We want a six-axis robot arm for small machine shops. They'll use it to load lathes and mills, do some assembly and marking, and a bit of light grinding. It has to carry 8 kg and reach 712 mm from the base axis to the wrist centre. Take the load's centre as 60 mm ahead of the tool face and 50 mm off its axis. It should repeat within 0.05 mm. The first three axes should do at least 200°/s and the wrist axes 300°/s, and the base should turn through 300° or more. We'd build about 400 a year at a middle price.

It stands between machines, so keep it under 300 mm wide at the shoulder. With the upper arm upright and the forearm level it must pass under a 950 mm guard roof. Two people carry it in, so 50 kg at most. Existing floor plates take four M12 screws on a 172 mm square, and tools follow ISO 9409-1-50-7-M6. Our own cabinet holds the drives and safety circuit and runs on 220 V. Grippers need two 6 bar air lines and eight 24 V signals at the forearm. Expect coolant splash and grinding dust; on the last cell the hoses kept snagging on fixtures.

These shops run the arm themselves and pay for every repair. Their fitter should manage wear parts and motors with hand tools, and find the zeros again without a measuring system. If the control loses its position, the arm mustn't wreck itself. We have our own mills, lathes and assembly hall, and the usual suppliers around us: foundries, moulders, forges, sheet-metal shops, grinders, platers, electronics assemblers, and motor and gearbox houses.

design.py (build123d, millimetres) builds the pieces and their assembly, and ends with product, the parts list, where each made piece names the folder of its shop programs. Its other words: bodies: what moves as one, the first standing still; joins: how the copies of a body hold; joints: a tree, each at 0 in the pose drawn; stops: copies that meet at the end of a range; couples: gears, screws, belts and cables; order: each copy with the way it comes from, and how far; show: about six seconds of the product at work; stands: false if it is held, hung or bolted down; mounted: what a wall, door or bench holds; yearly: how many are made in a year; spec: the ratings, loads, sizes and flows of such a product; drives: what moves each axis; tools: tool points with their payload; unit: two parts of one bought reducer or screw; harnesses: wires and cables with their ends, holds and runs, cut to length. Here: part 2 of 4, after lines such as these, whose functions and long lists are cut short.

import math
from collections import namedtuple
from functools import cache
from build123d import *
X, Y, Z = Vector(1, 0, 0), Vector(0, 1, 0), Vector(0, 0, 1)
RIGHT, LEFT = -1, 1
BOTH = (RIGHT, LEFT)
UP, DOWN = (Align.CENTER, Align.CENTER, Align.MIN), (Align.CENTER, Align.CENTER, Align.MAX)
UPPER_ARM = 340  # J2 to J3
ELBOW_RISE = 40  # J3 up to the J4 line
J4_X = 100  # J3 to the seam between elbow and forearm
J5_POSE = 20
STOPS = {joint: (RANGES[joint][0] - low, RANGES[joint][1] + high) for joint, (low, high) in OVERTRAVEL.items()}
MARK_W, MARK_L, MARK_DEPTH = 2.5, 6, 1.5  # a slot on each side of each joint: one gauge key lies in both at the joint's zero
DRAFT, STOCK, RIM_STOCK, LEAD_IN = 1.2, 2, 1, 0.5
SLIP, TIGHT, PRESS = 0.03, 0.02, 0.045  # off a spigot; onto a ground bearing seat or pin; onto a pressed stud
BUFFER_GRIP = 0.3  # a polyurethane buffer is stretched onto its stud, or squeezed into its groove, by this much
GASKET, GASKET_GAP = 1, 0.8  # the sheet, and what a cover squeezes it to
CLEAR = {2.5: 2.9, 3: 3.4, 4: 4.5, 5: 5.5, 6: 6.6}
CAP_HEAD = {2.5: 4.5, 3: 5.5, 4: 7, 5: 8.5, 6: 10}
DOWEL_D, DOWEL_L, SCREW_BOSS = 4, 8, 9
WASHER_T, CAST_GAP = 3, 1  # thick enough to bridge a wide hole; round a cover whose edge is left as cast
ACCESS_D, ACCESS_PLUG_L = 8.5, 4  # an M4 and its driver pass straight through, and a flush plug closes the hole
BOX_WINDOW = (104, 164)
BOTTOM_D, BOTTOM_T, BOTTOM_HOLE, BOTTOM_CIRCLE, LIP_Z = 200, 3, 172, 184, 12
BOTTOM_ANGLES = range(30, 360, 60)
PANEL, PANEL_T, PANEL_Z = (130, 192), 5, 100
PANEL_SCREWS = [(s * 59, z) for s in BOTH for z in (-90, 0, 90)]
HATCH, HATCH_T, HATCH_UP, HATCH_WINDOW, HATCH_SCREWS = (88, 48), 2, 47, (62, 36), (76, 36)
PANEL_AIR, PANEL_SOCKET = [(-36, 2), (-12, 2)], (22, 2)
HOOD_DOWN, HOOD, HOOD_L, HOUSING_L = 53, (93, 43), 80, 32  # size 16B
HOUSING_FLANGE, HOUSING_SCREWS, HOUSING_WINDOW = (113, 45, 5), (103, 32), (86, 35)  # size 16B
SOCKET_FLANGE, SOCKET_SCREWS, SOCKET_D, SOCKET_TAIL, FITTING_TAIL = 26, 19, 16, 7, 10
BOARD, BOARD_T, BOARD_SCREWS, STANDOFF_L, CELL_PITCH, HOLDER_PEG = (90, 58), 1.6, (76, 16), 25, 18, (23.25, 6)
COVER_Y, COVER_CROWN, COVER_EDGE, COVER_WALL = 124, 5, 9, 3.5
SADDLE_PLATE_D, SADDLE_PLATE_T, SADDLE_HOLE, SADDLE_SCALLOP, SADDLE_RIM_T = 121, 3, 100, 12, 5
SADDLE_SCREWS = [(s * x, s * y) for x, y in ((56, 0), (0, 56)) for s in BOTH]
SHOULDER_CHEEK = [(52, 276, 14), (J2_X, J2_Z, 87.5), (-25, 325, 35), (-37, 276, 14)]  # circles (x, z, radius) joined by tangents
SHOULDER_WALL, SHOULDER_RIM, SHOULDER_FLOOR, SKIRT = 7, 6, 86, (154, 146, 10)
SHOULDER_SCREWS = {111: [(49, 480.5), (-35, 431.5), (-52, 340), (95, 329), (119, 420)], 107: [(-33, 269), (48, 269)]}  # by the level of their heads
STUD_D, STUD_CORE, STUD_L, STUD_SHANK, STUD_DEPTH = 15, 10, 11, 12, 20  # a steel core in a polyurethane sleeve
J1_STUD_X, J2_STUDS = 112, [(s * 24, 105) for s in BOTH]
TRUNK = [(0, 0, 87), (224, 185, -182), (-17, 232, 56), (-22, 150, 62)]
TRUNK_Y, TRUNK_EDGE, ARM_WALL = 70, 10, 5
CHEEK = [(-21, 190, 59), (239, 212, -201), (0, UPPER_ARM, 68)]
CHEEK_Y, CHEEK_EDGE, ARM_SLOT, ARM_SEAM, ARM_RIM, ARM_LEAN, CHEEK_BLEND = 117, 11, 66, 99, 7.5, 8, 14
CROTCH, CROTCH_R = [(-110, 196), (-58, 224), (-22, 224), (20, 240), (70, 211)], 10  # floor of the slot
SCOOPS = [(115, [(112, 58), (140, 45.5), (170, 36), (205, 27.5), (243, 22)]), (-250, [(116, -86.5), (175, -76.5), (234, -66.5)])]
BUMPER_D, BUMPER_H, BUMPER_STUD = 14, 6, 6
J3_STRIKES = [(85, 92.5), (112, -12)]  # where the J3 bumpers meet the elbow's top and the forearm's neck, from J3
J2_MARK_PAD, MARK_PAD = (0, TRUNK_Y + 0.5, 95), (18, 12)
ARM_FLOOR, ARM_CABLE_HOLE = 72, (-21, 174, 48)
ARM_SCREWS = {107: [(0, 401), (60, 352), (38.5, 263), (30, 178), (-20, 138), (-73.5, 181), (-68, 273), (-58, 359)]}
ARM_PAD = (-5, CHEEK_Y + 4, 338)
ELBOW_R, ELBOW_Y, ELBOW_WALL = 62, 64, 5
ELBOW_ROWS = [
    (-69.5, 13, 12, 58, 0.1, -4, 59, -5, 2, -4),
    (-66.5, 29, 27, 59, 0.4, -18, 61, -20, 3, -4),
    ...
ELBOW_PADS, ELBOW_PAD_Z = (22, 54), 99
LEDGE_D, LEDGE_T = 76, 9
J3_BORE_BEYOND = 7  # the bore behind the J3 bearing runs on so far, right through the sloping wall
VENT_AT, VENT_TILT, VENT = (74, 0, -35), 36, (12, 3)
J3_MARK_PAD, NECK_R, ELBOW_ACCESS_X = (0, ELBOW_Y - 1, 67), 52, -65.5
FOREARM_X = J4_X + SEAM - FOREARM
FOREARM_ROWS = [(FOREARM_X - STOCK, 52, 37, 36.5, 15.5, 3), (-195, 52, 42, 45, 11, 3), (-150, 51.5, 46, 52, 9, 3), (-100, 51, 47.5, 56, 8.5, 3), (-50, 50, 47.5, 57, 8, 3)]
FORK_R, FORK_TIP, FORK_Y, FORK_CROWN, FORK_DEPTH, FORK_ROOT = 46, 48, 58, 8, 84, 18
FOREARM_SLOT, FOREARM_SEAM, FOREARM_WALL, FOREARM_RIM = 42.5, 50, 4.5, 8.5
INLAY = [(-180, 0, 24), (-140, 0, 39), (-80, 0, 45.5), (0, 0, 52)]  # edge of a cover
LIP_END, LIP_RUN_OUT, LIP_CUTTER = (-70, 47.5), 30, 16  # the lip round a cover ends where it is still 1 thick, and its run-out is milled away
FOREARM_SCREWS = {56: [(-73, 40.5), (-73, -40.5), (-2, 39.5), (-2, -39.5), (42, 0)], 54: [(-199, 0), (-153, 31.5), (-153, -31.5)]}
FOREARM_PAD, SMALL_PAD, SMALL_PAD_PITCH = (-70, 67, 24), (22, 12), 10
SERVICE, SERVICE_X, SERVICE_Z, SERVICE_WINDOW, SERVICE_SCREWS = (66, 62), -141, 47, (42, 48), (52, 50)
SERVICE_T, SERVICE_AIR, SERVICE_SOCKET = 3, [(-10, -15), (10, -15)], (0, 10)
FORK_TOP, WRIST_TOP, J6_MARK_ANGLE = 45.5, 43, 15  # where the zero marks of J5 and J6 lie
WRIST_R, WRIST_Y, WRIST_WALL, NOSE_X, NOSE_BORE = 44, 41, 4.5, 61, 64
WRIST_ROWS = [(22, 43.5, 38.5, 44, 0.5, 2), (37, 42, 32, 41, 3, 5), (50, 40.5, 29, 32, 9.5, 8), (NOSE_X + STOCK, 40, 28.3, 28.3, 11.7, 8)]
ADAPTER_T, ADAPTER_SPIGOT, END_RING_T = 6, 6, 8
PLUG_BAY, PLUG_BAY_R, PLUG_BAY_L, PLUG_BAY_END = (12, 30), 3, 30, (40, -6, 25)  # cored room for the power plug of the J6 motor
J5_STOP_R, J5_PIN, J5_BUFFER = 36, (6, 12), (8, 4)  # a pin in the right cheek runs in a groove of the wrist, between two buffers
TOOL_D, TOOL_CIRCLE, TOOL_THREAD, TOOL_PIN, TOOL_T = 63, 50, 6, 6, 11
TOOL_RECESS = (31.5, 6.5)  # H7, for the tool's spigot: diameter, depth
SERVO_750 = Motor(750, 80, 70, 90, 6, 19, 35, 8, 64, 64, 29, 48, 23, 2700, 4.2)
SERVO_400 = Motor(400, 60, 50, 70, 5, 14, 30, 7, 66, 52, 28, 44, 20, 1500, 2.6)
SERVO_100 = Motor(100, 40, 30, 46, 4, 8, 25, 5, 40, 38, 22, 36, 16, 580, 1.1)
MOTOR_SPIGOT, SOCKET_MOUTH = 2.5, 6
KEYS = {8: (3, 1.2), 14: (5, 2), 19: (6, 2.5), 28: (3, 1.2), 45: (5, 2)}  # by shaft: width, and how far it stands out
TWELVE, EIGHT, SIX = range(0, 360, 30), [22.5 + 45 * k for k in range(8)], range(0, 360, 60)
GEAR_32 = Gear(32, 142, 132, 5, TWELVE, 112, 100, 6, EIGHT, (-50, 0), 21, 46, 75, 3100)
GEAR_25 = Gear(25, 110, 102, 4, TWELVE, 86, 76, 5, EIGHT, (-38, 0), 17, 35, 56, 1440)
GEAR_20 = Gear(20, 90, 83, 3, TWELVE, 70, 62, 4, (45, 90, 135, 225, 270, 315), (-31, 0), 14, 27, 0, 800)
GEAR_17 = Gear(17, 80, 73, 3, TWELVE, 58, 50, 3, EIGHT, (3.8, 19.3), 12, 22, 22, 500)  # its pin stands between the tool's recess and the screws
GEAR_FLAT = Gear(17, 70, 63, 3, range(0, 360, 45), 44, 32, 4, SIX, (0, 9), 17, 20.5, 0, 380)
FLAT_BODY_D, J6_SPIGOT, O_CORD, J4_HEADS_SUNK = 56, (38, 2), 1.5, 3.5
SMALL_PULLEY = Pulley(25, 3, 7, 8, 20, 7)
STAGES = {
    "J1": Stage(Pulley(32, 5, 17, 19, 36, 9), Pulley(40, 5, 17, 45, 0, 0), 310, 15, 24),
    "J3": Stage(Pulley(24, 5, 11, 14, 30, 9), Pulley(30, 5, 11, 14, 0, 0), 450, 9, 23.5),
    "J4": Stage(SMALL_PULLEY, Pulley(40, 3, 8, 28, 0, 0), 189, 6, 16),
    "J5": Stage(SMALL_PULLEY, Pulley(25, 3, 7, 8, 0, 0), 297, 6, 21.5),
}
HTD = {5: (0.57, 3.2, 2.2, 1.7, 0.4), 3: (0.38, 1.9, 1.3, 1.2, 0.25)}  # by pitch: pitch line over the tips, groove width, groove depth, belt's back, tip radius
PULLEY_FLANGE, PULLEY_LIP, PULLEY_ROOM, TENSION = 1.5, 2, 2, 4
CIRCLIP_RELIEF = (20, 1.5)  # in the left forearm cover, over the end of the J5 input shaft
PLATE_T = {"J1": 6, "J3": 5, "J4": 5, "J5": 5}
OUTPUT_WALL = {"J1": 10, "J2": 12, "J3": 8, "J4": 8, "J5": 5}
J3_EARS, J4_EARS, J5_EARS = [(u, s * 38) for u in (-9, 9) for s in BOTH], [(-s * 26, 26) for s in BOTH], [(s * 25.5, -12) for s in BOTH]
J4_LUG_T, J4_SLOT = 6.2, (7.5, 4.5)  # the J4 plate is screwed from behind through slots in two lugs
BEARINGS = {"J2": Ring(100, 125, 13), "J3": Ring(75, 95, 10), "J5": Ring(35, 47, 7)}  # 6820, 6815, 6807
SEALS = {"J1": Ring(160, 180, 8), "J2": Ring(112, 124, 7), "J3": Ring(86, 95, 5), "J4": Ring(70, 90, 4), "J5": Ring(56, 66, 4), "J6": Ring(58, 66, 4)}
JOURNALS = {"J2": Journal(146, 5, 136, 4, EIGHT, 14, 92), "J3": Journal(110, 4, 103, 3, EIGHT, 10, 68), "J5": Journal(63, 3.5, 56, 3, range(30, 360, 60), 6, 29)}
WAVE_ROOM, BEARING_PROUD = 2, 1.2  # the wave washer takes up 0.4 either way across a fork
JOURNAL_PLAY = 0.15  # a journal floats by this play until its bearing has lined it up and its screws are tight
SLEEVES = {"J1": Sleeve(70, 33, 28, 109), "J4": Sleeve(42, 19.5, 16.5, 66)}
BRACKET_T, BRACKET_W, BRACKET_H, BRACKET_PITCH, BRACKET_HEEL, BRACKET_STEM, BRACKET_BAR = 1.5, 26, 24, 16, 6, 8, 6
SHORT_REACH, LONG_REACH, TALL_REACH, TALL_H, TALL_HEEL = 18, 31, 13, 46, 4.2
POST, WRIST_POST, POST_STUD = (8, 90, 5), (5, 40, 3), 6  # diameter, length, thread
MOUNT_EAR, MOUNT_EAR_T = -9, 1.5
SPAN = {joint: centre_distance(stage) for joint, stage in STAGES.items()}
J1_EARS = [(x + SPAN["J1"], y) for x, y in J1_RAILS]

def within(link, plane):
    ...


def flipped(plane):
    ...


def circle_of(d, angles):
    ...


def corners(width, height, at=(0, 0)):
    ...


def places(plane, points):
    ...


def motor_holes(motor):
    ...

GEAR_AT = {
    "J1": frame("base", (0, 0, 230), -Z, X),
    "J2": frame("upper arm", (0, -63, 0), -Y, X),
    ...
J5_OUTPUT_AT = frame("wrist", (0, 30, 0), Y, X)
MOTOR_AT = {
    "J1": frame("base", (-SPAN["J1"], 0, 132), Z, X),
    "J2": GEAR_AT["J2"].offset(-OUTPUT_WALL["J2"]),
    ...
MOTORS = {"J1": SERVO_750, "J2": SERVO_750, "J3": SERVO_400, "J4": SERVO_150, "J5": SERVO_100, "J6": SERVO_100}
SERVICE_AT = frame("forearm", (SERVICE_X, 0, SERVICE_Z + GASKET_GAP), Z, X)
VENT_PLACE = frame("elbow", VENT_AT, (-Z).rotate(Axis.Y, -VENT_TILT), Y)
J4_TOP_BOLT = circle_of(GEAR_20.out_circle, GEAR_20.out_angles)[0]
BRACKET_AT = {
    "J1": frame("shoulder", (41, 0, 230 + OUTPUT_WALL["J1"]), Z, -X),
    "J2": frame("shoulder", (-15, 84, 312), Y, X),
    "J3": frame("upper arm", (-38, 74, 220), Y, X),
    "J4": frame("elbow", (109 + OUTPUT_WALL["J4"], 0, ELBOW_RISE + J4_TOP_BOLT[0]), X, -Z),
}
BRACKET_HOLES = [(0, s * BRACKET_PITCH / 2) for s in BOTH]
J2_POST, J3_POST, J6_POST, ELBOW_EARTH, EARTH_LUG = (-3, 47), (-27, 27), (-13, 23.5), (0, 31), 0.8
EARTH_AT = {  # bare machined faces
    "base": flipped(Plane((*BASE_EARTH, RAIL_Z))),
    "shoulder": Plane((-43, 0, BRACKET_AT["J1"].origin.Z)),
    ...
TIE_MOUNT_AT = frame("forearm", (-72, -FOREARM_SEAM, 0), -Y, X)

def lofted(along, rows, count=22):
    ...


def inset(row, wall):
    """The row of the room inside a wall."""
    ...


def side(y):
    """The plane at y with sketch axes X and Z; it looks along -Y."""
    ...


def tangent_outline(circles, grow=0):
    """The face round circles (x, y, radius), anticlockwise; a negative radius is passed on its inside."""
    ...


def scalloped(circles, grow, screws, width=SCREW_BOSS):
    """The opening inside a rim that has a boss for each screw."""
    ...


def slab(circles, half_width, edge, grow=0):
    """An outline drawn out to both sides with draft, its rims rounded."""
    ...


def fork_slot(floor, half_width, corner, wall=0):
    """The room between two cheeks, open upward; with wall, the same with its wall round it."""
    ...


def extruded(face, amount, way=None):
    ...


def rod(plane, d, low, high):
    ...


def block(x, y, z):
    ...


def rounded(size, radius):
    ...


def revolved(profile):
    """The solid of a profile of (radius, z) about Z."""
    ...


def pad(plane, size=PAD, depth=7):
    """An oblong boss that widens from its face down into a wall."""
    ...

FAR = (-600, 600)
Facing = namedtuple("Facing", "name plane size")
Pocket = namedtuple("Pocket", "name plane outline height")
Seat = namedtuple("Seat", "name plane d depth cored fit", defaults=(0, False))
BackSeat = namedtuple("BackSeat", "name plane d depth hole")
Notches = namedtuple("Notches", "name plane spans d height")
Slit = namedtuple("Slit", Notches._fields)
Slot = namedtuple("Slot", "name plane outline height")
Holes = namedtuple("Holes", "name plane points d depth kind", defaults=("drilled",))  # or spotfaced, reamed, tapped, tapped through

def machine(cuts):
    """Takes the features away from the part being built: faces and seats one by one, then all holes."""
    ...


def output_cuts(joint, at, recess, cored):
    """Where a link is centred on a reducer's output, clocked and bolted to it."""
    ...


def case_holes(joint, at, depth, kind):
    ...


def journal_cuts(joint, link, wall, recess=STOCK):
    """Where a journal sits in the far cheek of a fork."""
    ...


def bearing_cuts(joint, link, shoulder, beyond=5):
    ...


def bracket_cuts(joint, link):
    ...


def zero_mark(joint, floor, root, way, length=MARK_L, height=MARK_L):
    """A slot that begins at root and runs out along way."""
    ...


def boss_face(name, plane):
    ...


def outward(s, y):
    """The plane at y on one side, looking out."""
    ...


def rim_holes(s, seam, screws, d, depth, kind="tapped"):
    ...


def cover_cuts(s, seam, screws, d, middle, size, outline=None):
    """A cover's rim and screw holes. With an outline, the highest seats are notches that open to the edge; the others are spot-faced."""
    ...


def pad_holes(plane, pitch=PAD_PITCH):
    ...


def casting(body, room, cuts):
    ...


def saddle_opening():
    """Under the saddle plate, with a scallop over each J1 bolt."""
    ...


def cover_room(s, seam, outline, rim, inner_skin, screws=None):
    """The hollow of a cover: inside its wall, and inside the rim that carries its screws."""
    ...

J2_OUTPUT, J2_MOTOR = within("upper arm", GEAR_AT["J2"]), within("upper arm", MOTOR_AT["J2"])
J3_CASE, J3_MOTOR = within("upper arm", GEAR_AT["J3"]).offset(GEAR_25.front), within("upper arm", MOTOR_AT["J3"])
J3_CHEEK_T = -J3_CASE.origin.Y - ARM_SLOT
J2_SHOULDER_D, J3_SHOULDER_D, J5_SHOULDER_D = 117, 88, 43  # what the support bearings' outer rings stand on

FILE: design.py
J2_MARK_AT, CHEEK_TOP = Plane(J2_MARK_PAD, Z, Y), UPPER_ARM + CHEEK[2][2] - ARM_SLOT * math.tan(math.radians(DRAFT))
BUMPERS_AT = [Plane(Pos(0, 0, UPPER_ARM) * Rot(0, angle, 0) * Plane((x, 0, z), X, s * Z).offset(-BUMPER_H).location) for angle, (x, z), s in zip(STOPS["J3"], J3_STRIKES, BOTH)]
ARM_EARTH = within("upper arm", EARTH_AT["upper arm"])


def scoops(wall=0):
    return [Solid.make_loft([Wire.make_circle(abs(r) + wall, Plane((x + r, 0, z), r * X, Z)) for z, x in rows]) for r, rows in SCOOPS]


def cheek_blend(s):
    """The hollow that runs from a cheek's lower end into the trunk's side, and fades toward its edges."""
    x, z, r = CHEEK[0]
    sections = []
    for angle in range(-60, 61, 10):
        out, size = (-Z).rotate(Axis.Y, angle), CHEEK_BLEND * math.cos(math.radians(1.35 * angle))
        corner = Vector(x, s * TRUNK_Y, z) + out * (r - TRUNK_Y * math.tan(math.radians(DRAFT)))
        a, b, c, d = (corner + out * (u * size - 0.1) + s * Y * (v * size - 0.1) for u, v in ((1, 0), (0.29, 0.3), (-0.025, 1), (-0.2, -0.2)))
        sections.append(Wire([Edge.make_three_point_arc(a, b, c), Edge.make_line(c, d), Edge.make_line(d, a)]))
    return Solid.make_loft(sections)


@cache
def upper_arm_body():
    with BuildPart() as part:
        add(slab(CHEEK, CHEEK_Y, CHEEK_EDGE))
        Box(400, 2 * (ARM_SEAM + STOCK), 1000, mode=Mode.INTERSECT)
        add(slab(TRUNK, TRUNK_Y, TRUNK_EDGE), clean=False)
        add([cheek_blend(s) for s in BOTH], clean=False)
        add(scoops(), mode=Mode.SUBTRACT, clean=False)
        add([pad(J2_MARK_AT.offset(STOCK), MARK_PAD), rod(BUMPERS_AT[1], BUMPER_D + 1, -8, 0)], clean=False)
    return part.part


@cache
def upper_arm_room():
    x, z, d = ARM_CABLE_HOLE
    with BuildPart() as trunk:
        add(slab(TRUNK, TRUNK_Y - ARM_WALL, TRUNK_EDGE - ARM_WALL, -ARM_WALL))
        add(fork_slot(CROTCH, 100, CROTCH_R, ARM_WALL), mode=Mode.SUBTRACT)
        add(rod(J2_MOTOR, 126, -STOCK, 20), mode=Mode.SUBTRACT)
        add(rod(outward(LEFT, TRUNK_Y), 139, -BEARINGS["J2"].width - 4, 0), mode=Mode.SUBTRACT)
        add([rod(Plane(p), 24, -STUD_DEPTH, 0) for p in places(side(-TRUNK_Y), J2_STUDS)], mode=Mode.SUBTRACT)
        add([*scoops(ARM_WALL), *(rod(at, BUMPER_D + 8, -BUMPER_STUD - 2, 0) for at in BUMPERS_AT)], mode=Mode.SUBTRACT)
    with BuildPart() as cheeks:
        for s in BOTH:
            add(extruded(side(s * ARM_FLOOR) * scalloped(CHEEK, -ARM_RIM, ARM_SCREWS), 38, s * Y))
        add(rod(Plane((0, 0, UPPER_ARM), X, Y), 124, J3_CASE.origin.Y - STOCK, STOCK - J3_CASE.origin.Y), mode=Mode.SUBTRACT)
        add(J3_MOTOR * block((-13.5, 13.5), (-42.5, 42.5), (-10, STOCK)), mode=Mode.SUBTRACT)
        add([within("upper arm", BRACKET_AT["J3"]) * block((-6, 14), (-13, 13), (-4, STOCK)), rod(ARM_EARTH, 12, -4, STOCK)], mode=Mode.SUBTRACT)
    with BuildPart() as slot:
        add([fork_slot(CROTCH, ARM_SLOT, CROTCH_R), rod(BUMPERS_AT[0], BUMPER_D + 4, 0, 2 * BUMPER_H)])
        add(rod(BUMPERS_AT[1], BUMPER_D + 1.2, -BUMPER_D, 1), mode=Mode.SUBTRACT)
    with BuildPart() as part:
        add([trunk.part, cheeks.part, slot.part])
        add(rod(J2_MOTOR, SERVO_750.pilot - 2 * STOCK, -5, 20))
        add(rod(J2_OUTPUT, GEAR_32.out_d - 2 * STOCK, STOCK, 15))
        add(rod(outward(LEFT, TRUNK_Y), J2_SHOULDER_D - 2 * STOCK, -20, 8))
        for s, bore in ((RIGHT, SEALS["J3"].d), (LEFT, BEARINGS["J3"].d + 1)):
            add(rod(Plane((0, 0, UPPER_ARM), X, s * Y), bore - 2 * STOCK, ARM_SLOT - 5, ARM_FLOOR + 10))
        with BuildSketch(J3_MOTOR.offset(5)):  # the J3 motor and its sockets pass here
            RectangleRounded(SERVO_400.frame + 4, SERVO_400.frame + 4, 6)
            with Locations((SERVO_400.frame / 2, 0)):
                RectangleRounded(24, 20, 3)
        extrude(amount=-25)
        add(rod(Plane((x, 0, z), X, Y), d, TRUNK_Y - 12, ARM_FLOOR + 2))
    return part.part


UPPER_ARM_CUTS = [
    *(Facing("cover face", Plane((-6, s * ARM_SEAM, 269), X, s * Y), (154, 277)) for s in BOTH),
    *(rim_holes(s, ARM_SEAM, ARM_SCREWS, 4, 10) for s in BOTH),
    *output_cuts("J2", J2_OUTPUT, TRUNK_Y + J2_OUTPUT.origin.Y, SERVO_750.pilot - 2 * STOCK),
    Seat("J2 motor pilot", J2_OUTPUT, SERVO_750.pilot, OUTPUT_WALL["J2"] + STOCK + 1, SERVO_750.pilot - 2 * STOCK, True),
    BackSeat("J2 motor face", J2_OUTPUT, 114, OUTPUT_WALL["J2"], SERVO_750.pilot),
    Holes("J2 motor screws", J2_OUTPUT, motor_holes(SERVO_750), SERVO_750.screw, OUTPUT_WALL["J2"], "tapped through"),
    Holes("cable post", J2_OUTPUT, [J2_POST], 5, OUTPUT_WALL["J2"], "tapped through"),
    Holes("J2 studs", side(-TRUNK_Y), J2_STUDS, STUD_SHANK, STUD_DEPTH, "reamed"),
    *bearing_cuts("J2", "upper arm", J2_SHOULDER_D),
    Seat("J3 case pilot", J3_CASE.offset(STOCK), GEAR_25.case_d, STOCK, SEALS["J3"].d - 2 * STOCK, True),
    Seat("J3 seal seat", J3_CASE, SEALS["J3"].d, J3_CHEEK_T + 0.5, SEALS["J3"].d - 2 * STOCK, True),
    case_holes("J3", J3_CASE, J3_CHEEK_T, "tapped through"),
    Pocket("J3 motor plate seat", J3_MOTOR, rounded((44, 92), 10), STOCK + 1),
    Holes("J3 motor plate screws", J3_MOTOR, J3_EARS, 4, 8.5, "tapped"),
    *journal_cuts("J3", "upper arm", J3_CHEEK_T),
    *bracket_cuts("J3", "upper arm"),
    boss_face("earth boss", ARM_EARTH),
    Holes("earth screw", ARM_EARTH, [(0, 0)], 4, ARM_EARTH.origin.Y - TRUNK_Y + ARM_WALL, "tapped through"),
    *(Holes("bumper", at, [(0, 0)], 4, BUMPER_STUD + 2, "tapped through") for at in BUMPERS_AT),
    Pocket("zero mark pad", J2_MARK_AT, rounded([v + 4 for v in MARK_PAD], 6.5), STOCK + 1),
    zero_mark("J2", J2_MARK_AT.offset(-MARK_DEPTH), (-MARK_L, 0), X, 2 * MARK_L, MARK_DEPTH),
    Slit("J3 zero mark", Plane((-MARK_W / 2, ARM_SLOT, CHEEK_TOP - MARK_DEPTH), Y, X), [(Vector(MARK_L, 10), Vector(-MARK_L, 10))], 20, MARK_W),
]


def make_upper_arm():
    return casting(upper_arm_body(), upper_arm_room(), UPPER_ARM_CUTS)


ARM_PAD_AT = Plane(ARM_PAD, X.rotate(Axis.Y, ARM_LEAN), Y)


@cache
def arm_cover_body(s):
    with BuildPart() as part:
        add(slab(CHEEK, CHEEK_Y, CHEEK_EDGE))
        split(bisect_by=outward(s, ARM_SEAM - RIM_STOCK))
        if s == LEFT:
            add(pad(ARM_PAD_AT))
    return part.part


@cache
def arm_cover_room(s):
    return cover_room(s, ARM_SEAM, CHEEK, ARM_RIM, slab(CHEEK, CHEEK_Y - COVER_WALL, CHEEK_EDGE - COVER_WALL, -COVER_WALL), ARM_SCREWS)


def arm_cover_cuts(s):
    return cover_cuts(s, ARM_SEAM, ARM_SCREWS, 4, (-6, 269), (154, 282), CHEEK) + [pad_holes(ARM_PAD_AT)] * (s == LEFT)


def make_right_arm_cover():
    return casting(arm_cover_body(RIGHT), arm_cover_room(RIGHT), arm_cover_cuts(RIGHT))


def make_left_arm_cover():
    return casting(arm_cover_body(LEFT), arm_cover_room(LEFT), arm_cover_cuts(LEFT))


# ================================================================ Elbow
J3_OUTPUT, J4_GEAR, J4_MOTOR = (within("elbow", at) for at in (GEAR_AT["J3"], GEAR_AT["J4"], MOTOR_AT["J4"]))
J4_LEDGE, NECK = flipped(J4_GEAR.offset(GEAR_20.back)), Plane((J4_X, 0, ELBOW_RISE), Z, X)
ELBOW_PAD_AT = [Plane((x, 0, ELBOW_PAD_Z), Y, Z) for x in ELBOW_PADS]
J3_MARK_AT, ELBOW_ACCESS = Plane(J3_MARK_PAD, Z, Y), Plane((ELBOW_ACCESS_X, 0, J4_MOTOR.origin.Z), -Y, -X)


@cache
def elbow_body():
    with BuildPart() as part:
        with BuildSketch(Plane.XZ):
            Circle(ELBOW_R + 0.5)
        extrude(amount=ELBOW_Y, both=True, taper=DRAFT)
        add(lofted("X", ELBOW_ROWS, 16), clean=False)
        add([*(pad(at) for at in ELBOW_PAD_AT), pad(J3_MARK_AT, MARK_PAD, 15), rod(within("elbow", VENT_PLACE), VENT[0] + 4, -5, 0)], clean=False)
    return part.part


@cache
def elbow_room():
    rear = ELBOW_ROWS[0][0]
    rows = [(row[0] + ELBOW_WALL * max(row[0] / rear, 0), *inset(row, ELBOW_WALL)[1:]) for row in ELBOW_ROWS[1:]]
    floor = J3_OUTPUT.origin.Y + OUTPUT_WALL["J3"] + STOCK
    with BuildPart() as lugs:  # they carry the J4 motor plate on raised pads, and let the J3 bolts pass
        add([J4_MOTOR * block((u - math.copysign(5, u), 3 * u), (v - 7, v + 7), (-J4_LUG_T - STOCK, STOCK)) for u, v in J4_EARS])
        add(NECK.offset(J4_MOTOR.origin.X - J4_X) * hoop(LEDGE_D - 2, 3 * LEDGE_D, -1, STOCK + 1), mode=Mode.SUBTRACT)
        add([rod(Plane(p), CAP_HEAD[5] + 1.5, -2 * ELBOW_Y, 0) for p in places(J3_OUTPUT, circle_of(GEAR_25.out_circle, EIGHT))], mode=Mode.SUBTRACT)
    with BuildPart() as part:
        add(lofted("X", rows, 12), clean=False)
        add(block((-100, J4_LEDGE.origin.X - LEDGE_T), (floor, ELBOW_Y - BEARINGS["J3"].width - 4), FAR), mode=Mode.INTERSECT, clean=False)
        add(rod(J4_LEDGE, LEDGE_D, -LEDGE_T - 2, 30), clean=False)
        add(rod(J4_LEDGE, GEAR_20.case_d - 2 * STOCK, STOCK, 31), clean=False)
        add(lugs.part, mode=Mode.SUBTRACT, clean=False)
        add([rod(outward(LEFT, ELBOW_Y), J3_SHOULDER_D - 2 * STOCK, -22, 8), rod(J3_OUTPUT, 52, -14, 10)], clean=False)
        add(rod(J3_OUTPUT, GEAR_25.out_d - 2 * STOCK, STOCK, 15), clean=False)
    return part.part


ELBOW_CUTS = [
    *output_cuts("J3", J3_OUTPUT, ELBOW_Y + J3_OUTPUT.origin.Y, 52),
    BackSeat("J3 bolt face", J3_OUTPUT, 86, OUTPUT_WALL["J3"], 52),
    Holes("cable post", J3_OUTPUT, [J3_POST], 5, OUTPUT_WALL["J3"], "tapped through"),
    *bearing_cuts("J3", "elbow", J3_SHOULDER_D, J3_BORE_BEYOND),
    Facing("neck", NECK, (116, 116)),
    Seat("J4 case pilot", NECK, GEAR_20.case_d, J4_X - J4_LEDGE.origin.X, LEDGE_D, True),
    case_holes("J4", J4_LEDGE, LEDGE_T, "tapped through"),
    Seat("J4 motor plate seat", Plane((J4_MOTOR.origin.X + STOCK + 1, 0, ELBOW_RISE), Z, X), LEDGE_D - 0.5, STOCK + 1, 44),
    BackSeat("J4 motor lugs", Plane((J4_MOTOR.origin.X, 0, ELBOW_RISE), Z, X), LEDGE_D - 1.5, J4_LUG_T, 44),
    *(Slot("J4 tensioning slot", Plane(at * Rot(0, 0, 90)), rounded(J4_SLOT, 2), J4_LUG_T + 0.5) for at in places(J4_MOTOR.offset(-J4_LUG_T - 0.3), J4_EARS)),
    Holes("access holes", ELBOW_ACCESS.offset(4), J4_EARS, ACCESS_D, 14),
    Holes("earth screw", J3_OUTPUT, [ELBOW_EARTH], 4, OUTPUT_WALL["J3"], "tapped through"),
    zero_mark("J3", J3_MARK_AT.offset(-MARK_DEPTH), (-3, 0), X, 2 * MARK_L + 2, MARK_DEPTH),
    zero_mark("J4", NECK.offset(-MARK_L), (NECK_R - MARK_DEPTH, 0), X),
    *(pad_holes(at) for at in ELBOW_PAD_AT),
    Holes("vent", within("elbow", VENT_PLACE), [(0, 0)], 6, 8, "tapped through"),
]


def make_elbow():
    return casting(elbow_body(), elbow_room(), ELBOW_CUTS)


# ================================================================ Forearm
J4_OUTPUT, J5_MOTOR, SERVICE_SEAT = (within("forearm", at) for at in (GEAR_AT["J4"], MOTOR_AT["J5"], SERVICE_AT.offset(-GASKET_GAP)))
J5_CASE = within("forearm", GEAR_AT["J5"]).offset(GEAR_FLAT.front)
J5_CHEEK_T = J5_CASE.origin.Y - FOREARM_SLOT
FOREARM_ACCESS, J5_PIN_AT = Plane((-FORK_DEPTH, 0, 0), Z, X), Plane((-J5_STOP_R, -FOREARM_SEAM, 0), X, -Y)
J4_BOLTS = circle_of(GEAR_20.out_circle, GEAR_20.out_angles)


def there_and_back(circles):
    return circles + circles[-2:0:-1]


def level_row(x, top, z, y, bulge, *rest):
    """The full row of a section that is the same above and below."""
    return x, top, z, y, bulge, -z, y, -top, *rest


@cache
def forearm_skin(wall=0):
    """Forearm and both of its covers as one body."""
    rows = [inset(level_row(*row), wall) for row in FOREARM_ROWS]
    radius = FORK_R - wall
    for angle in (0, 20, 40, 58, 73, 84):
        cos, sin = math.cos(math.radians(angle)), math.sin(math.radians(angle))
        rows.append(level_row((FORK_TIP - wall) * sin, (radius + 0.5) * cos, (radius - 1.5) * cos, FORK_Y - wall, FORK_CROWN * cos ** 2, 3))
    return lofted("X", rows, 26)


@cache
def forearm_body():
    with BuildPart() as part:
        add(forearm_skin(), clean=False)
        for s in BOTH:
            recess = there_and_back([(x, z, min(r - STOCK, FORK_R - 6 + x / 100)) for x, z, r in INLAY])
            edges = [side(s * y) * tangent_outline(recess, grow).outer_wire() for y, grow in ((FOREARM_SEAM + STOCK, 0), (FOREARM_SEAM + 22, 1))]
            add(Solid.make_loft(edges, ruled=True), mode=Mode.SUBTRACT, clean=False)
    return part.part


@cache
def forearm_room():
    front, half = -FORK_DEPTH - 5, FOREARM_SEAM - 7
    with BuildPart() as windows:
        add(extruded(side(-70) * tangent_outline(there_and_back(INLAY), -FOREARM_RIM), 140, Y))
        split(bisect_by=Plane.YZ.offset(front - 0.5), keep=Keep.BOTTOM)
    with BuildPart() as part:
        add(forearm_skin(FOREARM_WALL), clean=False)
        add(block((J4_OUTPUT.origin.X + OUTPUT_WALL["J4"] + STOCK, front), (-half, half), FAR), mode=Mode.INTERSECT, clean=False)
        add(extruded(SERVICE_SEAT.offset(-7) * rounded([v + 8 for v in SERVICE], 12), 20, Z), mode=Mode.SUBTRACT, clean=False)
        add(windows.part, clean=False)
        add([J5_MOTOR * block((u - math.copysign(4, u), 2 * u), (-8, -25), (-8, STOCK)) for u, _ in J5_EARS], mode=Mode.SUBTRACT, clean=False)
        add([extruded(SERVICE_SEAT.offset(-9) * rounded(SERVICE_WINDOW, 5), 22, Z), rod(J4_OUTPUT, SLEEVES["J4"].collar_d - 2 * STOCK, -12, 10)], clean=False)
        add(rod(J4_OUTPUT, GEAR_20.out_d - 2 * STOCK, STOCK, 18), clean=False)
    with BuildPart() as slot:
        with BuildSketch():
            with Locations((-FORK_DEPTH, 0)):
                RectangleRounded(160, 2 * FOREARM_SLOT, FORK_ROOT, align=(Align.MIN, Align.CENTER))
        extrude(amount=60, both=True)
        add(rod(outward(LEFT, FOREARM_SLOT), FLAT_BODY_D - 2 * STOCK, -2, 18))
        add(rod(outward(RIGHT, FOREARM_SLOT), BEARINGS["J5"].d + 1 - 2 * STOCK, -2, 18))
    return [part.part, slot.part]


def lip_run_outs(s):
    x, z = LIP_END
    return Notches("run-outs of the lip", outward(s, FOREARM_SEAM), [(Vector(x + LIP_CUTTER / 2, t * z), Vector(x + LIP_RUN_OUT, t * z)) for t in BOTH], LIP_CUTTER, 12)


FOREARM_CUTS = [
    Facing("neck", Plane((FOREARM_X, 0, 0), Z, -X), (110, 110)),
    *output_cuts("J4", J4_OUTPUT, J4_OUTPUT.origin.X - FOREARM_X, SLEEVES["J4"].collar_d - 2 * STOCK),
    Seat("sleeve bore", J4_OUTPUT, SLEEVES["J4"].collar_d, OUTPUT_WALL["J4"] + STOCK + 1, SLEEVES["J4"].collar_d - 2 * STOCK, True),
    BackSeat("J4 bolt face", J4_OUTPUT, 71, OUTPUT_WALL["J4"], SLEEVES["J4"].collar_d),
    Holes("access holes", FOREARM_ACCESS.offset(4), J4_BOLTS, ACCESS_D, 25),
    zero_mark("J4", Plane((FOREARM_X + MARK_L, 0, 0), Z, -X), (NECK_R - MARK_DEPTH, 0), X),
    zero_mark("J5", Plane.XY.offset(FORK_TOP - MARK_DEPTH), (0, FOREARM_SLOT + MARK_L), -Y, MARK_L + 2, 2 * MARK_DEPTH),
    *(Pocket("cover face", outward(s, FOREARM_SEAM), tangent_outline(there_and_back(INLAY)), 12) for s in BOTH),
    *map(lip_run_outs, BOTH),
    *(rim_holes(s, FOREARM_SEAM, FOREARM_SCREWS, 3, 10, "tapped through") for s in BOTH),
    Seat("J5 case face", J5_CASE.offset(4), GEAR_FLAT.case_d + 1, 4, FLAT_BODY_D - 2 * STOCK),
    Seat("J5 case pilot", J5_CASE, FLAT_BODY_D, J5_CHEEK_T + 0.5, FLAT_BODY_D - 2 * STOCK, True),
    case_holes("J5", J5_CASE, J5_CHEEK_T, "tapped through"),
    *journal_cuts("J5", "forearm", J5_CHEEK_T, 3),
    Holes("J5 stop pin", J5_PIN_AT, [(0, 0)], J5_PIN[0] - TIGHT, FOREARM_SEAM - FOREARM_SLOT, "reamed"),  # a stock undersize reamer, for a press on the DIN 7979 m6 pin
    Holes("earth screw", within("forearm", EARTH_AT["forearm"]), [(0, 0)], 4, 8, "tapped"),
    Holes("tie mount screw", within("forearm", TIE_MOUNT_AT), [(MOUNT_EAR, 0)], 3, 6, "tapped"),
    Pocket("J5 motor plate seat", Plane(J5_MOTOR.location * Pos(0, -10)), rounded((62, 22), 4.5), STOCK + 1),
    Holes("J5 motor plate screws", J5_MOTOR, J5_EARS, 3, 8, "tapped through"),
    Pocket("service plate recess", SERVICE_SEAT, rounded([v + 1 for v in SERVICE], 8.5), 6),
    Holes("service plate screws", SERVICE_SEAT, corners(*SERVICE_SCREWS), 3, 7, "tapped through"),
]


def make_forearm():
    return casting(forearm_body(), forearm_room(), FOREARM_CUTS)


FOREARM_HOLLOW = there_and_back([(x, z, min(r - FOREARM_RIM - 0.5, 35.5 + x / 100)) for x, z, r in INLAY])


@cache
def forearm_cover_body(s):
    with BuildPart() as part:
        add(Solid.make_loft([side(s * y) * tangent_outline(there_and_back(INLAY), grow).outer_wire() for y, grow in ((FOREARM_SEAM - RIM_STOCK, -CAST_GAP), (FOREARM_SEAM + 20, -CAST_GAP - 0.6))], ruled=True))
        add(forearm_skin(), mode=Mode.INTERSECT, clean=False)
        if s == LEFT:
            add(pad(Plane(FOREARM_PAD, X, Y), SMALL_PAD), clean=False)
    return part.part


@cache
def forearm_cover_room(s):
    return cover_room(s, FOREARM_SEAM, FOREARM_HOLLOW, 0, forearm_skin(FOREARM_WALL - 0.5))


def forearm_cover_cuts(s):
    cuts, stage = cover_cuts(s, FOREARM_SEAM, FOREARM_SCREWS, 3, (-79, 0), (256, 100)), STAGES["J5"]
    if s == LEFT:  # the room over both pulleys is milled, measured from the rim
        top = J5_MOTOR.origin.Y + stage.level + stage.driver.width / 2
        cuts += [Seat("pulley relief", Plane((x, top + more, 0), X, -Y), 2 * round(tip_radius(stage.driver) + more + PULLEY_ROOM), PULLEY_ROOM) for x, more in ((-SPAN["J5"], 0), (0, PULLEY_FLANGE))]
        cuts.append(Seat("circlip relief", Plane((0, top + PULLEY_FLANGE + PULLEY_ROOM, 0), X, -Y), *CIRCLIP_RELIEF))
        cuts.append(pad_holes(Plane(FOREARM_PAD, X, Y), SMALL_PAD_PITCH))
    return cuts


def make_right_forearm_cover():
    return casting(forearm_cover_body(RIGHT), forearm_cover_room(RIGHT), forearm_cover_cuts(RIGHT))


def make_left_forearm_cover():
    return casting(forearm_cover_body(LEFT), forearm_cover_room(LEFT), forearm_cover_cuts(LEFT))

# ================================================================ Wrist
J5_OUTPUT, NOSE = within("wrist", J5_OUTPUT_AT), Plane((NOSE_X, 0, 0), Z, X)
J5_GROOVE_AT = outward(RIGHT, WRIST_Y - J5_BUFFER[1])
J5_GROOVE_END = 180 - STOPS["J5"][1] - J5_POSE - 2 * math.degrees(math.asin((J5_PIN[0] + J5_BUFFER[0]) / 4 / J5_STOP_R))
J5_BUFFERS = circle_of(2 * J5_STOP_R, (J5_GROOVE_END, -J5_GROOVE_END))


def stop_groove():
    with BuildSketch() as sketch:
        SlotArc(Edge.make_three_point_arc(J5_BUFFERS[0], (-J5_STOP_R, 0), J5_BUFFERS[1]), J5_BUFFER[0] - BUFFER_GRIP)
    return sketch.face()


@cache
def wrist_body():
    rows = []
    for angle in (84, 70, 55, 38, 20, 0):
        cos, sin = math.cos(math.radians(angle)), math.sin(math.radians(angle))
        rows.append((-(WRIST_R + 1) * sin, (WRIST_R + 1) * cos, (WRIST_R - 1.5) * cos, WRIST_Y + STOCK + 1, 0.5 * cos ** 2, 2, -2.5 * sin))
    return lofted("X", [level_row(*row) for row in rows + WRIST_ROWS], 14)


@cache
def wrist_room():
    floor, roof = J5_OUTPUT.origin.Y - OUTPUT_WALL["J5"] - STOCK, BEARINGS["J5"].width + 3 - WRIST_Y
    with BuildPart() as part:
        with BuildSketch(side(floor)):
            Circle(WRIST_R - WRIST_WALL - 1)
        extrude(amount=floor - roof)
        fillet(part.edges().filter_by(GeomType.CIRCLE), 4)
        add(rod(NOSE, NOSE_BORE - STOCK, -NOSE_X + 5, 10))
        with BuildSketch(Plane(PLUG_BAY_END, Z, X)):
            RectangleRounded(*PLUG_BAY, PLUG_BAY_R)
        extrude(amount=-PLUG_BAY_L)
        add(block((-50, 38), (floor - 0.5, 50), FAR), mode=Mode.SUBTRACT)
        add(rod(outward(RIGHT, WRIST_Y), J5_SHOULDER_D - 2 * STOCK, -14, 10))
    return part.part


WRIST_CUTS = [
    *(Facing("side", Plane((8, s * WRIST_Y, 0), X, s * Y), (110, 96)) for s in BOTH),
    Seat("J5 case clearance", outward(LEFT, WRIST_Y), FLAT_BODY_D + 2, 8.5),
    Seat("J5 seal seat", outward(LEFT, WRIST_Y), SEALS["J5"].d, SEALS["J5"].width, FLAT_BODY_D + 2, True),
    *output_cuts("J5", J5_OUTPUT, 2.5, 0),
    *bearing_cuts("J5", "wrist", J5_SHOULDER_D),
    Slot("J5 stop groove", J5_GROOVE_AT, stop_groove(), J5_BUFFER[1]),
    zero_mark("J5", Plane((0, WRIST_Y - MARK_L, 0), Z, Y), (WRIST_TOP - MARK_DEPTH, 0), X),
    Seat("J5 bolt face", flipped(J5_OUTPUT.offset(-OUTPUT_WALL["J5"] - 4)), 41, 4),
    Facing("nose", NOSE, (86, 86)),
    Seat("adapter pilot", NOSE, NOSE_BORE, ADAPTER_SPIGOT + 1, NOSE_BORE - STOCK, True),
    case_holes("J6", NOSE, 10, "tapped"),
]


def make_wrist():
    return casting(wrist_body(), wrist_room(), WRIST_CUTS)


# ================================================================ Turned pieces
# A profile is two chains of (radius, z) that rise along Z: outside and inside.
def turned(outside, inside):
    return revolved(outside + (inside or [(0, outside[0][1]), (0, outside[-1][1])])[::-1])


def bored(d, low, high, lead=LEAD_IN):
    return [(d / 2 + lead, low), (d / 2, low + lead), (d / 2, high - lead), (d / 2 + lead, high)]


def rim(d, low, high, lead=LEAD_IN):
    return [(d / 2 - lead, low), (d / 2, low + lead), (d / 2, high - lead), (d / 2 - lead, high)]


def journal_profile(joint, to_grind=0):
    journal, ring = JOURNALS[joint], BEARINGS[joint]
    seat, collar, pilot = (ring.bore + TIGHT) / 2, ring.bore / 2 + 2, (ring.d + 1 - JOURNAL_PLAY) / 2
    step = BEARING_PROUD - journal.reach
    end = step - ring.width
    mouth = [(journal.bore / 2, -2), (journal.bore / 2 + 2, 0), (pilot - 4, 0), (pilot - 3, journal.flange_t)]
    return ([(seat - LEAD_IN, end), (seat + to_grind, end + LEAD_IN + to_grind), (seat + to_grind, step), (collar, step), (collar, -4),
             (pilot - LEAD_IN, -4), (pilot, LEAD_IN - 4), (pilot, 0), *rim(journal.flange_d, 0, journal.flange_t)], bored(journal.bore, end, 0, 1.5)[:2] + mouth)


def journal_holes(joint):
    journal = JOURNALS[joint]
    return [Holes("flange screws", Plane.XY.offset(journal.flange_t), circle_of(journal.circle, journal.angles), CLEAR[journal.screw], journal.flange_t)]


def drilled(solid, cuts):
    with BuildPart() as part:
        add(solid)
        machine(cuts)
    return part.part


def make_j2_journal():
    return drilled(turned(*journal_profile("J2")), journal_holes("J2"))


def make_j3_journal():
    return drilled(turned(*journal_profile("J3")), journal_holes("J3"))


def make_j5_journal():
    return drilled(turned(*journal_profile("J5")), journal_holes("J5"))


def sleeve_profile(joint):  # keeps the harness off the spinning hollow shaft; its collar is shut in between reducer and cable bracket
    sleeve, wall = SLEEVES[joint], OUTPUT_WALL[joint]
    end = sleeve.length - wall
    return [*rim(sleeve.collar_d + 0.08, -wall, -0.5), (sleeve.d / 2, -0.5), (sleeve.d / 2, end)], [(sleeve.bore / 2 + 2, -wall), (sleeve.bore / 2, 4 - wall), (sleeve.bore / 2, end - 1), (sleeve.bore / 2 + 0.5, end)]


def make_j1_sleeve():
    return turned(*sleeve_profile("J1"))


def make_j4_sleeve():
    return turned(*sleeve_profile("J4"))


STUD_R, STUD_SEAT = (STUD_SHANK + PRESS) / 2, STUD_CORE + BUFFER_GRIP
STUD_PROFILE = [(STUD_R - LEAD_IN, -STUD_DEPTH), (STUD_R, 1.5 - STUD_DEPTH), (STUD_R, 0), (STUD_SEAT / 2, 0), *rim(STUD_SEAT, 0, STUD_L)[2:]], []


def make_stop_stud():  # pressed in flush with its step. It holds the drive's peak; in a crash at speed it bends, and is renewed
    return turned(*STUD_PROFILE)


def seal_ring_profile(to_grind=0):  # the hard, plunge-ground track of the J1 lip seal
    return rim(SEALS["J1"].bore + 2 * to_grind, 0, SKIRT[2], LEAD_IN + to_grind), bored(SKIRT[0] - 2 * to_grind, 0, SKIRT[2], LEAD_IN + to_grind)


def make_j1_seal_ring():
    return turned(*seal_ring_profile())


ADAPTER_L, ADAPTER_R = ADAPTER_SPIGOT + ADAPTER_T, (NOSE_BORE - SLIP) / 2
ADAPTER_PROFILE = ([(ADAPTER_R - LEAD_IN, 0), (ADAPTER_R, LEAD_IN), (ADAPTER_R, ADAPTER_SPIGOT), *rim(GEAR_17.case_d, ADAPTER_SPIGOT, ADAPTER_L)],
                   [*bored(SERVO_100.pilot, 0, 1)[:2], (SERVO_100.pilot / 2, ADAPTER_L - 2.5), (J6_SPIGOT[0] / 2, ADAPTER_L - 2.5), *bored(J6_SPIGOT[0], 0, ADAPTER_L)[2:]])
ADAPTER_HOLES = [Holes("case screws", Plane.XY.offset(ADAPTER_L), circle_of(GEAR_17.case_circle, TWELVE), CLEAR[3], ADAPTER_T),
                 Holes("motor screws", Plane.XY.offset(ADAPTER_L), motor_holes(SERVO_100), SERVO_100.screw, ADAPTER_L, "tapped through"),
                 Holes("cable post", Plane.XY.offset(ADAPTER_L), [J6_POST], WRIST_POST[2], ADAPTER_L, "tapped through")]


def make_j6_adapter():
    return drilled(turned(*ADAPTER_PROFILE), ADAPTER_HOLES)


END_RING_PROFILE = (rim(GEAR_17.case_d, 0, END_RING_T),
                    [*bored(SEALS["J6"].d, 0, 1)[:2], (SEALS["J6"].d / 2, SEALS["J6"].width), (GEAR_17.out_d / 2 + 0.5, SEALS["J6"].width), *bored(GEAR_17.out_d + 1, 0, END_RING_T)[2:]])
END_RING_SEAT, J6_MARK_WAY = END_RING_T - 3, X.rotate(Axis.Z, J6_MARK_ANGLE)
END_RING_HOLES = [Notches("screw notches", Plane.XY.offset(END_RING_SEAT), [(Vector(p), Vector(p) * 1.25) for p in circle_of(GEAR_17.case_circle, TWELVE)], CAP_HEAD[3] + 0.5, 3),
                  Holes("case screws", Plane.XY.offset(END_RING_SEAT), circle_of(GEAR_17.case_circle, TWELVE), CLEAR[3], END_RING_SEAT),
                  zero_mark("J6", Plane.XY.offset(END_RING_T - MARK_DEPTH), J6_MARK_WAY * TOOL_D / 2, J6_MARK_WAY, 2 * MARK_L, MARK_DEPTH)]


def make_end_ring():
    return drilled(turned(*END_RING_PROFILE), END_RING_HOLES)


TOOL_FACE, TOOL_LIP, TOOL_HEADS_SUNK = Plane.XY.offset(TOOL_T), 3, 5
TOOL_FLOOR = TOOL_T - TOOL_RECESS[1]
TOOL_PROFILE = (rim(TOOL_D, -TOOL_LIP, TOOL_T),
                [*bored(GEAR_17.out_d, -TOOL_LIP, 0)[:2], (GEAR_17.out_d / 2, 0), (0, 0), (0, TOOL_FLOOR), (TOOL_RECESS[0] / 2, TOOL_FLOOR), *bored(TOOL_RECESS[0], TOOL_FLOOR, TOOL_T)[2:]])
TOOL_HOLES = [
    Holes("output bolt heads", TOOL_FACE, circle_of(GEAR_17.out_circle, EIGHT), CAP_HEAD[3] + 0.5, TOOL_HEADS_SUNK, "spotfaced"),
    Holes("output bolts", TOOL_FACE, circle_of(GEAR_17.out_circle, EIGHT), CLEAR[3], TOOL_T),
    Holes("tool screws", TOOL_FACE, circle_of(TOOL_CIRCLE, range(45, 360, 45)), TOOL_THREAD, TOOL_T, "tapped through"),
    Holes("tool pin", TOOL_FACE, circle_of(TOOL_CIRCLE, [0]), TOOL_PIN, TOOL_T, "reamed"),
    Holes("J6 dowel", TOOL_FACE, [(GEAR_17.dowel[0], -GEAR_17.dowel[1])], DOWEL_D, TOOL_T, "reamed"),
    zero_mark("J6", Plane((0, 0, MARK_L - TOOL_LIP), J6_MARK_WAY, -Z), (TOOL_D / 2 - 1, 0), X, 3),
]


def make_tool_flange():
    return drilled(turned(*TOOL_PROFILE), TOOL_HOLES)


def tip_radius(pulley):
    return round(pulley.teeth * pulley.pitch / math.tau - HTD[pulley.pitch][0], 2)


def pulley_profile(pulley):
    """Teeth from z = 0 up, flange and hub below. The two pulleys of a belt have their flanges on opposite sides."""
    r, low = tip_radius(pulley), -PULLEY_FLANGE - pulley.hub_l
    hub = [*rim(pulley.hub_d, low, 0)[:2], (pulley.hub_d / 2, -PULLEY_FLANGE)] if pulley.hub_l else []
    return [*hub, (r + PULLEY_LIP, -PULLEY_FLANGE), (r + PULLEY_LIP, 0), (r, 0), (r, pulley.width)], bored(pulley.bore, low, pulley.width)


def keyway(shaft):
    width, proud = KEYS[shaft]
    return width, shaft / 2 + proud + 0.2


def set_screw_hole(pulley):
    mouth = Plane((-pulley.hub_d / 2, 0, -PULLEY_FLANGE - pulley.hub_l / 2), Z, -X)
    return Holes("set screw", mouth, [(0, 0)], 4 if pulley.pitch == 5 else 3, (pulley.hub_d - pulley.bore) / 2 + 0.5, "tapped through")


def timing_pulley(pulley):  # HTD
    _, width, depth, _, tip = HTD[pulley.pitch]
    key_w, key_to = keyway(pulley.bore)
    with BuildPart() as part:
        add(turned(*pulley_profile(pulley)))
        split(bisect_by=Plane.XY, keep=Keep.BOTTOM)
        with BuildSketch() as teeth:
            Circle(tip_radius(pulley))
            with PolarLocations(tip_radius(pulley), pulley.teeth):
                SlotOverall(2 * depth, width, mode=Mode.SUBTRACT)
            fillet([v for v in teeth.vertices() if Vector(v).length > tip_radius(pulley) - 0.01], tip)
        extrude(amount=pulley.width)
        add(turned(pulley_profile(pulley)[1], []), mode=Mode.SUBTRACT)
        Box(key_to, key_w, 60, align=(Align.MIN, Align.CENTER, Align.CENTER), mode=Mode.SUBTRACT)
        if pulley.hub_l:
            machine([set_screw_hole(pulley)])
    return part.part


def make_j1_motor_pulley():
    return timing_pulley(STAGES["J1"].driver)


def make_j1_input_pulley():
    return timing_pulley(STAGES["J1"].driven)


def make_j3_motor_pulley():
    return timing_pulley(STAGES["J3"].driver)


def make_j3_input_pulley():
    return timing_pulley(STAGES["J3"].driven)


def make_wrist_motor_pulley():
    return timing_pulley(SMALL_PULLEY)


def make_j4_input_pulley():
    return timing_pulley(STAGES["J4"].driven)


def make_j5_input_pulley():
    return timing_pulley(STAGES["J5"].driven)


# ================================================================ Sheet pieces
def pierced(outline, *holes):
    """A blank with round holes, given as (diameter, centres)."""
    with BuildSketch() as sketch:
        add(outline)
        for d, points in holes:
            with Locations(*points):
                Circle(d / 2, mode=Mode.SUBTRACT)
    return sketch.face()


def sheet(blank, thickness, cuts=()):
    with BuildPart() as part:
        extrude(blank, thickness, dir=Z)
        if cuts:
            machine(cuts)
    return part.part


COUNTERSINK = 9.2  # ISO 10642 M4


def make_bottom_plate():
    with BuildPart() as part:
        Cylinder(BOTTOM_D / 2, BOTTOM_T, align=UP)
        with Locations(*places(Plane.XY.offset(BOTTOM_T), circle_of(BOTTOM_CIRCLE, BOTTOM_ANGLES))):
            CounterSinkHole(CLEAR[4] / 2, COUNTERSINK / 2, counter_sink_angle=90)
    return part.part


def service_holes(air, socket, t):
    face = Plane.XY.offset(t)
    return [Holes("air fittings", face, air, 10.2, t), Holes("socket screws", face, corners(SOCKET_SCREWS, SOCKET_SCREWS, socket), 3, t, "tapped through")]


STANDOFF_D = 4.2
SERVICE_HOLES, PANEL_TOP = service_holes(SERVICE_AIR, SERVICE_SOCKET, SERVICE_T), Plane.XY.offset(PANEL_T)
PANEL_HOLES = [*service_holes(PANEL_AIR, PANEL_SOCKET, PANEL_T),
               Holes("plate screws", PANEL_TOP, PANEL_SCREWS, CLEAR[4], PANEL_T),
               Holes("standoffs", PANEL_TOP, corners(*BOARD_SCREWS, (0, HATCH_UP)), STANDOFF_D, PANEL_T),
               Holes("hatch screws", PANEL_TOP, corners(*HATCH_SCREWS, (0, HATCH_UP)), 3, PANEL_T, "tapped through"),
               Holes("housing screws", PANEL_TOP, corners(*HOUSING_SCREWS, (0, -HOOD_DOWN)), 4, PANEL_T, "tapped through")]


def connector_plate_blank():
    with BuildSketch() as sketch:
        RectangleRounded(*PANEL, 3)
        for up, size in ((HATCH_UP, HATCH_WINDOW), (-HOOD_DOWN, HOUSING_WINDOW)):
            with Locations((0, up)):
                RectangleRounded(*size, 2, mode=Mode.SUBTRACT)
    return pierced(sketch.face(), (SOCKET_D + 0.5, [PANEL_SOCKET]))


def make_connector_plate():
    return sheet(connector_plate_blank(), PANEL_T, PANEL_HOLES)


def make_battery_hatch():
    return sheet(pierced(rounded(HATCH, 3), (CLEAR[3], corners(*HATCH_SCREWS))), HATCH_T)


def make_saddle_plate():
    return sheet(pierced(disc(SADDLE_PLATE_D), (CLEAR[3], SADDLE_SCREWS)), SADDLE_PLATE_T)


def service_plate_blank():
    return pierced(rounded(SERVICE, 8), (CLEAR[3], corners(*SERVICE_SCREWS)), (SOCKET_D + 0.5, [SERVICE_SOCKET]))


def make_service_plate():
    return sheet(service_plate_blank(), SERVICE_T, SERVICE_HOLES)


EARS = {"J1": (J1_EARS, 5), "J3": (J3_EARS, 4), "J4": (J4_EARS, 4), "J5": (J5_EARS, 3)}


def motor_plate_blank(joint):
    """The plate slides to tension its belt."""
    motor, (ears, screw) = MOTORS[joint], EARS[joint]
    with BuildSketch() as sketch:
        if joint == "J1":
            add(tangent_outline([(-32, -32, 9), *((x, y, 10) for x, y in ears[::2] + ears[::-2]), (-32, 32, 9)]))
        elif joint == "J3":
            Circle(45.5)
            Rectangle(motor.frame + 2, 100, mode=Mode.INTERSECT)
        elif joint == "J4":
            add(tangent_outline([(16, -16, 5), *((x, y, 4.5) for x, y in ears), (-16, -16, 5)]))
        else:
            with Locations((0, 0.5)):  # flush with its motor on the side that slides toward the fork's root
                RectangleRounded(motor.frame + 2, motor.frame + 1, 4)
            with Locations((0, ears[0][1])):
                RectangleRounded(60, 14, 3)
        Circle(motor.pilot / 2 + 0.15, mode=Mode.SUBTRACT)
        if joint != "J4":
            with Locations(*ears):
                SlotCenterToCenter(TENSION, CLEAR[screw] + 0.2, rotation=90 * (joint == "J5"), mode=Mode.SUBTRACT)
    return sketch.face()


def motor_plate_holes(joint):
    face, motor = Plane.XY.offset(PLATE_T[joint]), MOTORS[joint]
    more = [("ears", *EARS["J4"])] * (joint == "J4")
    return [Holes(name, face, points, d, PLATE_T[joint], "tapped through") for name, points, d in [("motor screws", motor_holes(motor), motor.screw), *more]]


def make_j1_motor_plate():
    return sheet(motor_plate_blank("J1"), PLATE_T["J1"], motor_plate_holes("J1"))


def make_j3_motor_plate():
    return sheet(motor_plate_blank("J3"), PLATE_T["J3"], motor_plate_holes("J3"))


def make_j4_motor_plate():
    return sheet(motor_plate_blank("J4"), PLATE_T["J4"], motor_plate_holes("J4"))


def make_j5_motor_plate():
    return sheet(motor_plate_blank("J5"), PLATE_T["J5"], motor_plate_holes("J5"))


def bent_leg(root, t, width, length, way):
    """A strip that leaves a sheet at x = root and turns up (1) or down (-1), inner radius t; length is over the sheet's far face."""
    with BuildPart() as part:
        with BuildSketch(Plane.YZ.offset(root)):
            Rectangle(width, t, align=(Align.CENTER, Align.MIN))
        revolve(axis=Axis((root, 0, t / 2 + way * 1.5 * t), -way * Y), revolution_arc=90)
        add(block((root + t, root + 2 * t), (-width / 2, width / 2), (t / 2 + way * 1.5 * t, t / 2 + way * (length - t / 2))))
    return part.part


def cable_bracket(reach, height=BRACKET_H, foot=(2 * BRACKET_HEEL, BRACKET_W, 2), holes=BRACKET_HOLES):
    """A foot, an upright stem and a cross bar; the sleeved harness is tied to either."""
    root = reach - 2 * BRACKET_T
    with BuildPart() as part:
        with BuildSketch():
            RectangleRounded(*foot)
            Rectangle(root, BRACKET_STEM, align=(Align.MIN, Align.CENTER))
            with Locations(*holes):
                Circle(CLEAR[4] / 2, mode=Mode.SUBTRACT)
        extrude(amount=BRACKET_T)
        add(bent_leg(root, BRACKET_T, BRACKET_STEM, height, 1))
        with BuildSketch(Plane.YZ.offset(reach)):
            with Locations((0, height - BRACKET_BAR / 2)):
                RectangleRounded(BRACKET_W, BRACKET_BAR, 2)
        extrude(amount=-BRACKET_T)
    return part.part


def make_tall_cable_bracket():  # under the two upper J4 bolts
    half = J4_TOP_BOLT[1]
    return cable_bracket(TALL_REACH, TALL_H, (2 * TALL_HEEL, 2 * (half + TALL_HEEL), 4), [(0, s * half) for s in BOTH])


def make_cable_bracket():
    return cable_bracket(SHORT_REACH)


def make_long_cable_bracket():
    return cable_bracket(LONG_REACH)


def gasket(outside, inside, d, screws):
    with BuildSketch() as sketch:
        add(outside)
        add(inside, mode=Mode.SUBTRACT)
    return sheet(pierced(sketch.face(), (d, screws)), GASKET)


def cover_gasket(outline, rim, screws):
    """A band on a cover's rim, with an eye on each boss."""
    return gasket(tangent_outline(outline, 4.8 - rim), scalloped(outline, 0.4 - rim, screws, SCREW_BOSS - 0.6), 4.2, sum(screws.values(), []))


def make_shoulder_gasket():
    return cover_gasket(SHOULDER_CHEEK, SHOULDER_RIM, SHOULDER_SCREWS)


def make_arm_gasket():
    return cover_gasket(CHEEK, ARM_RIM, ARM_SCREWS)


def make_forearm_gasket():
    screws = sum(FOREARM_SCREWS.values(), [])
    with BuildSketch() as band:
        add(tangent_outline(FOREARM_HOLLOW, 6.5))
        with Locations(*screws):
            Circle(3.5)
    return gasket(band.face(), tangent_outline(FOREARM_HOLLOW, 0.5), 3.2, screws)


def make_connector_gasket():
    return gasket(rounded([v - 1 for v in PANEL], 3), rounded([v + 1 for v in BOX_WINDOW], 6), CLEAR[4], PANEL_SCREWS)


def make_hatch_gasket():
    return gasket(rounded([v - 1 for v in HATCH], 3), rounded([v + 1 for v in HATCH_WINDOW], 2), CLEAR[3], corners(*HATCH_SCREWS))


def make_service_gasket():
    return gasket(rounded([v - 1 for v in SERVICE], 8), rounded([v + 1 for v in SERVICE_WINDOW], 5), CLEAR[3], corners(*SERVICE_SCREWS))


def disc(d):
    return Face(Wire.make_circle(d / 2))


def make_bottom_gasket():
    return gasket(disc(BOTTOM_CIRCLE + 9), disc(BOTTOM_CIRCLE - 9), CLEAR[4], circle_of(BOTTOM_CIRCLE, BOTTOM_ANGLES))


def make_saddle_gasket():
    return gasket(disc(SADDLE_PLATE_D), saddle_opening(), CLEAR[3], SADDLE_SCREWS)


def make_battery_board():
    with BuildSketch() as sketch:
        Rectangle(*BOARD)
    pegs = [(s * HOLDER_PEG[0], t * CELL_PITCH / 2 - s * HOLDER_PEG[1]) for s in BOTH for t in BOTH]
    return sheet(pierced(sketch.face(), (3.2, corners(*BOARD_SCREWS)), (2.6, pegs)), BOARD_T)


# ================================================================ Bought: servo motors
def hoop(inner_d, outer_d, low, high):
    return revolved([(inner_d / 2, low), (outer_d / 2, low), (outer_d / 2, high), (inner_d / 2, high)])


def key(shaft, low, high):
    width, proud = KEYS[shaft]
    return block((shaft / 2 - 2, shaft / 2 + proud), (0.01 - width / 2, width / 2 - 0.01), (low, high))


def power_socket(motor):
    return Vector(motor.frame / 2 + 4.5, SOCKET_MOUTH, 7 - motor.stator_l)


def encoder_socket(motor):
    return Vector(motor.encoder_d / 2 + 3.5, SOCKET_MOUTH, -motor.stator_l - motor.brake_l - motor.encoder_l / 2)


def socket(mouth, plug, depth):
    """Adds a header that opens toward +Y to the part being built."""
    with Locations(mouth):
        Box(plug[0] + 2.2, 2 * SOCKET_MOUTH, plug[1] + 2.2, align=(Align.CENTER, Align.MAX, Align.CENTER))
        Box(plug[0] + 2.2, 2 * SOCKET_MOUTH, plug[1] + 2.2, align=(Align.MAX, Align.MAX, Align.CENTER))
        Box(plug[0], depth, plug[1], align=(Align.CENTER, Align.MAX, Align.CENTER), mode=Mode.SUBTRACT)


def make_stator(motor):
    half, corner = motor.frame / 2, motor.circle / 8 ** 0.5 - CAP_HEAD[motor.screw] / 2 - 0.6
    with BuildPart() as part:
        with BuildSketch():
            RectangleRounded(motor.frame, motor.frame, motor.frame / 10)
            with Locations(*motor_holes(motor)):
                Circle(CLEAR[motor.screw] / 2, mode=Mode.SUBTRACT)
        extrude(amount=-motor.stator_l)
        with BuildSketch(Plane.XY.offset(-motor.flange_t)):
            with Locations(*corners(motor.frame, motor.frame)):
                RectangleRounded(2 * (half - corner), 2 * (half - corner), 3)
        extrude(amount=-motor.stator_l, mode=Mode.SUBTRACT)
        Cylinder((motor.pilot - SLIP) / 2, MOTOR_SPIGOT, align=UP)
        Cylinder(motor.shaft / 2 + 0.02, 200, mode=Mode.SUBTRACT)
        add(rod(Plane.XY, half + 1, 6 - motor.stator_l, -motor.flange_t), mode=Mode.SUBTRACT)
        socket(power_socket(motor), (7.1, 10.1), 6.5)
    return part.part
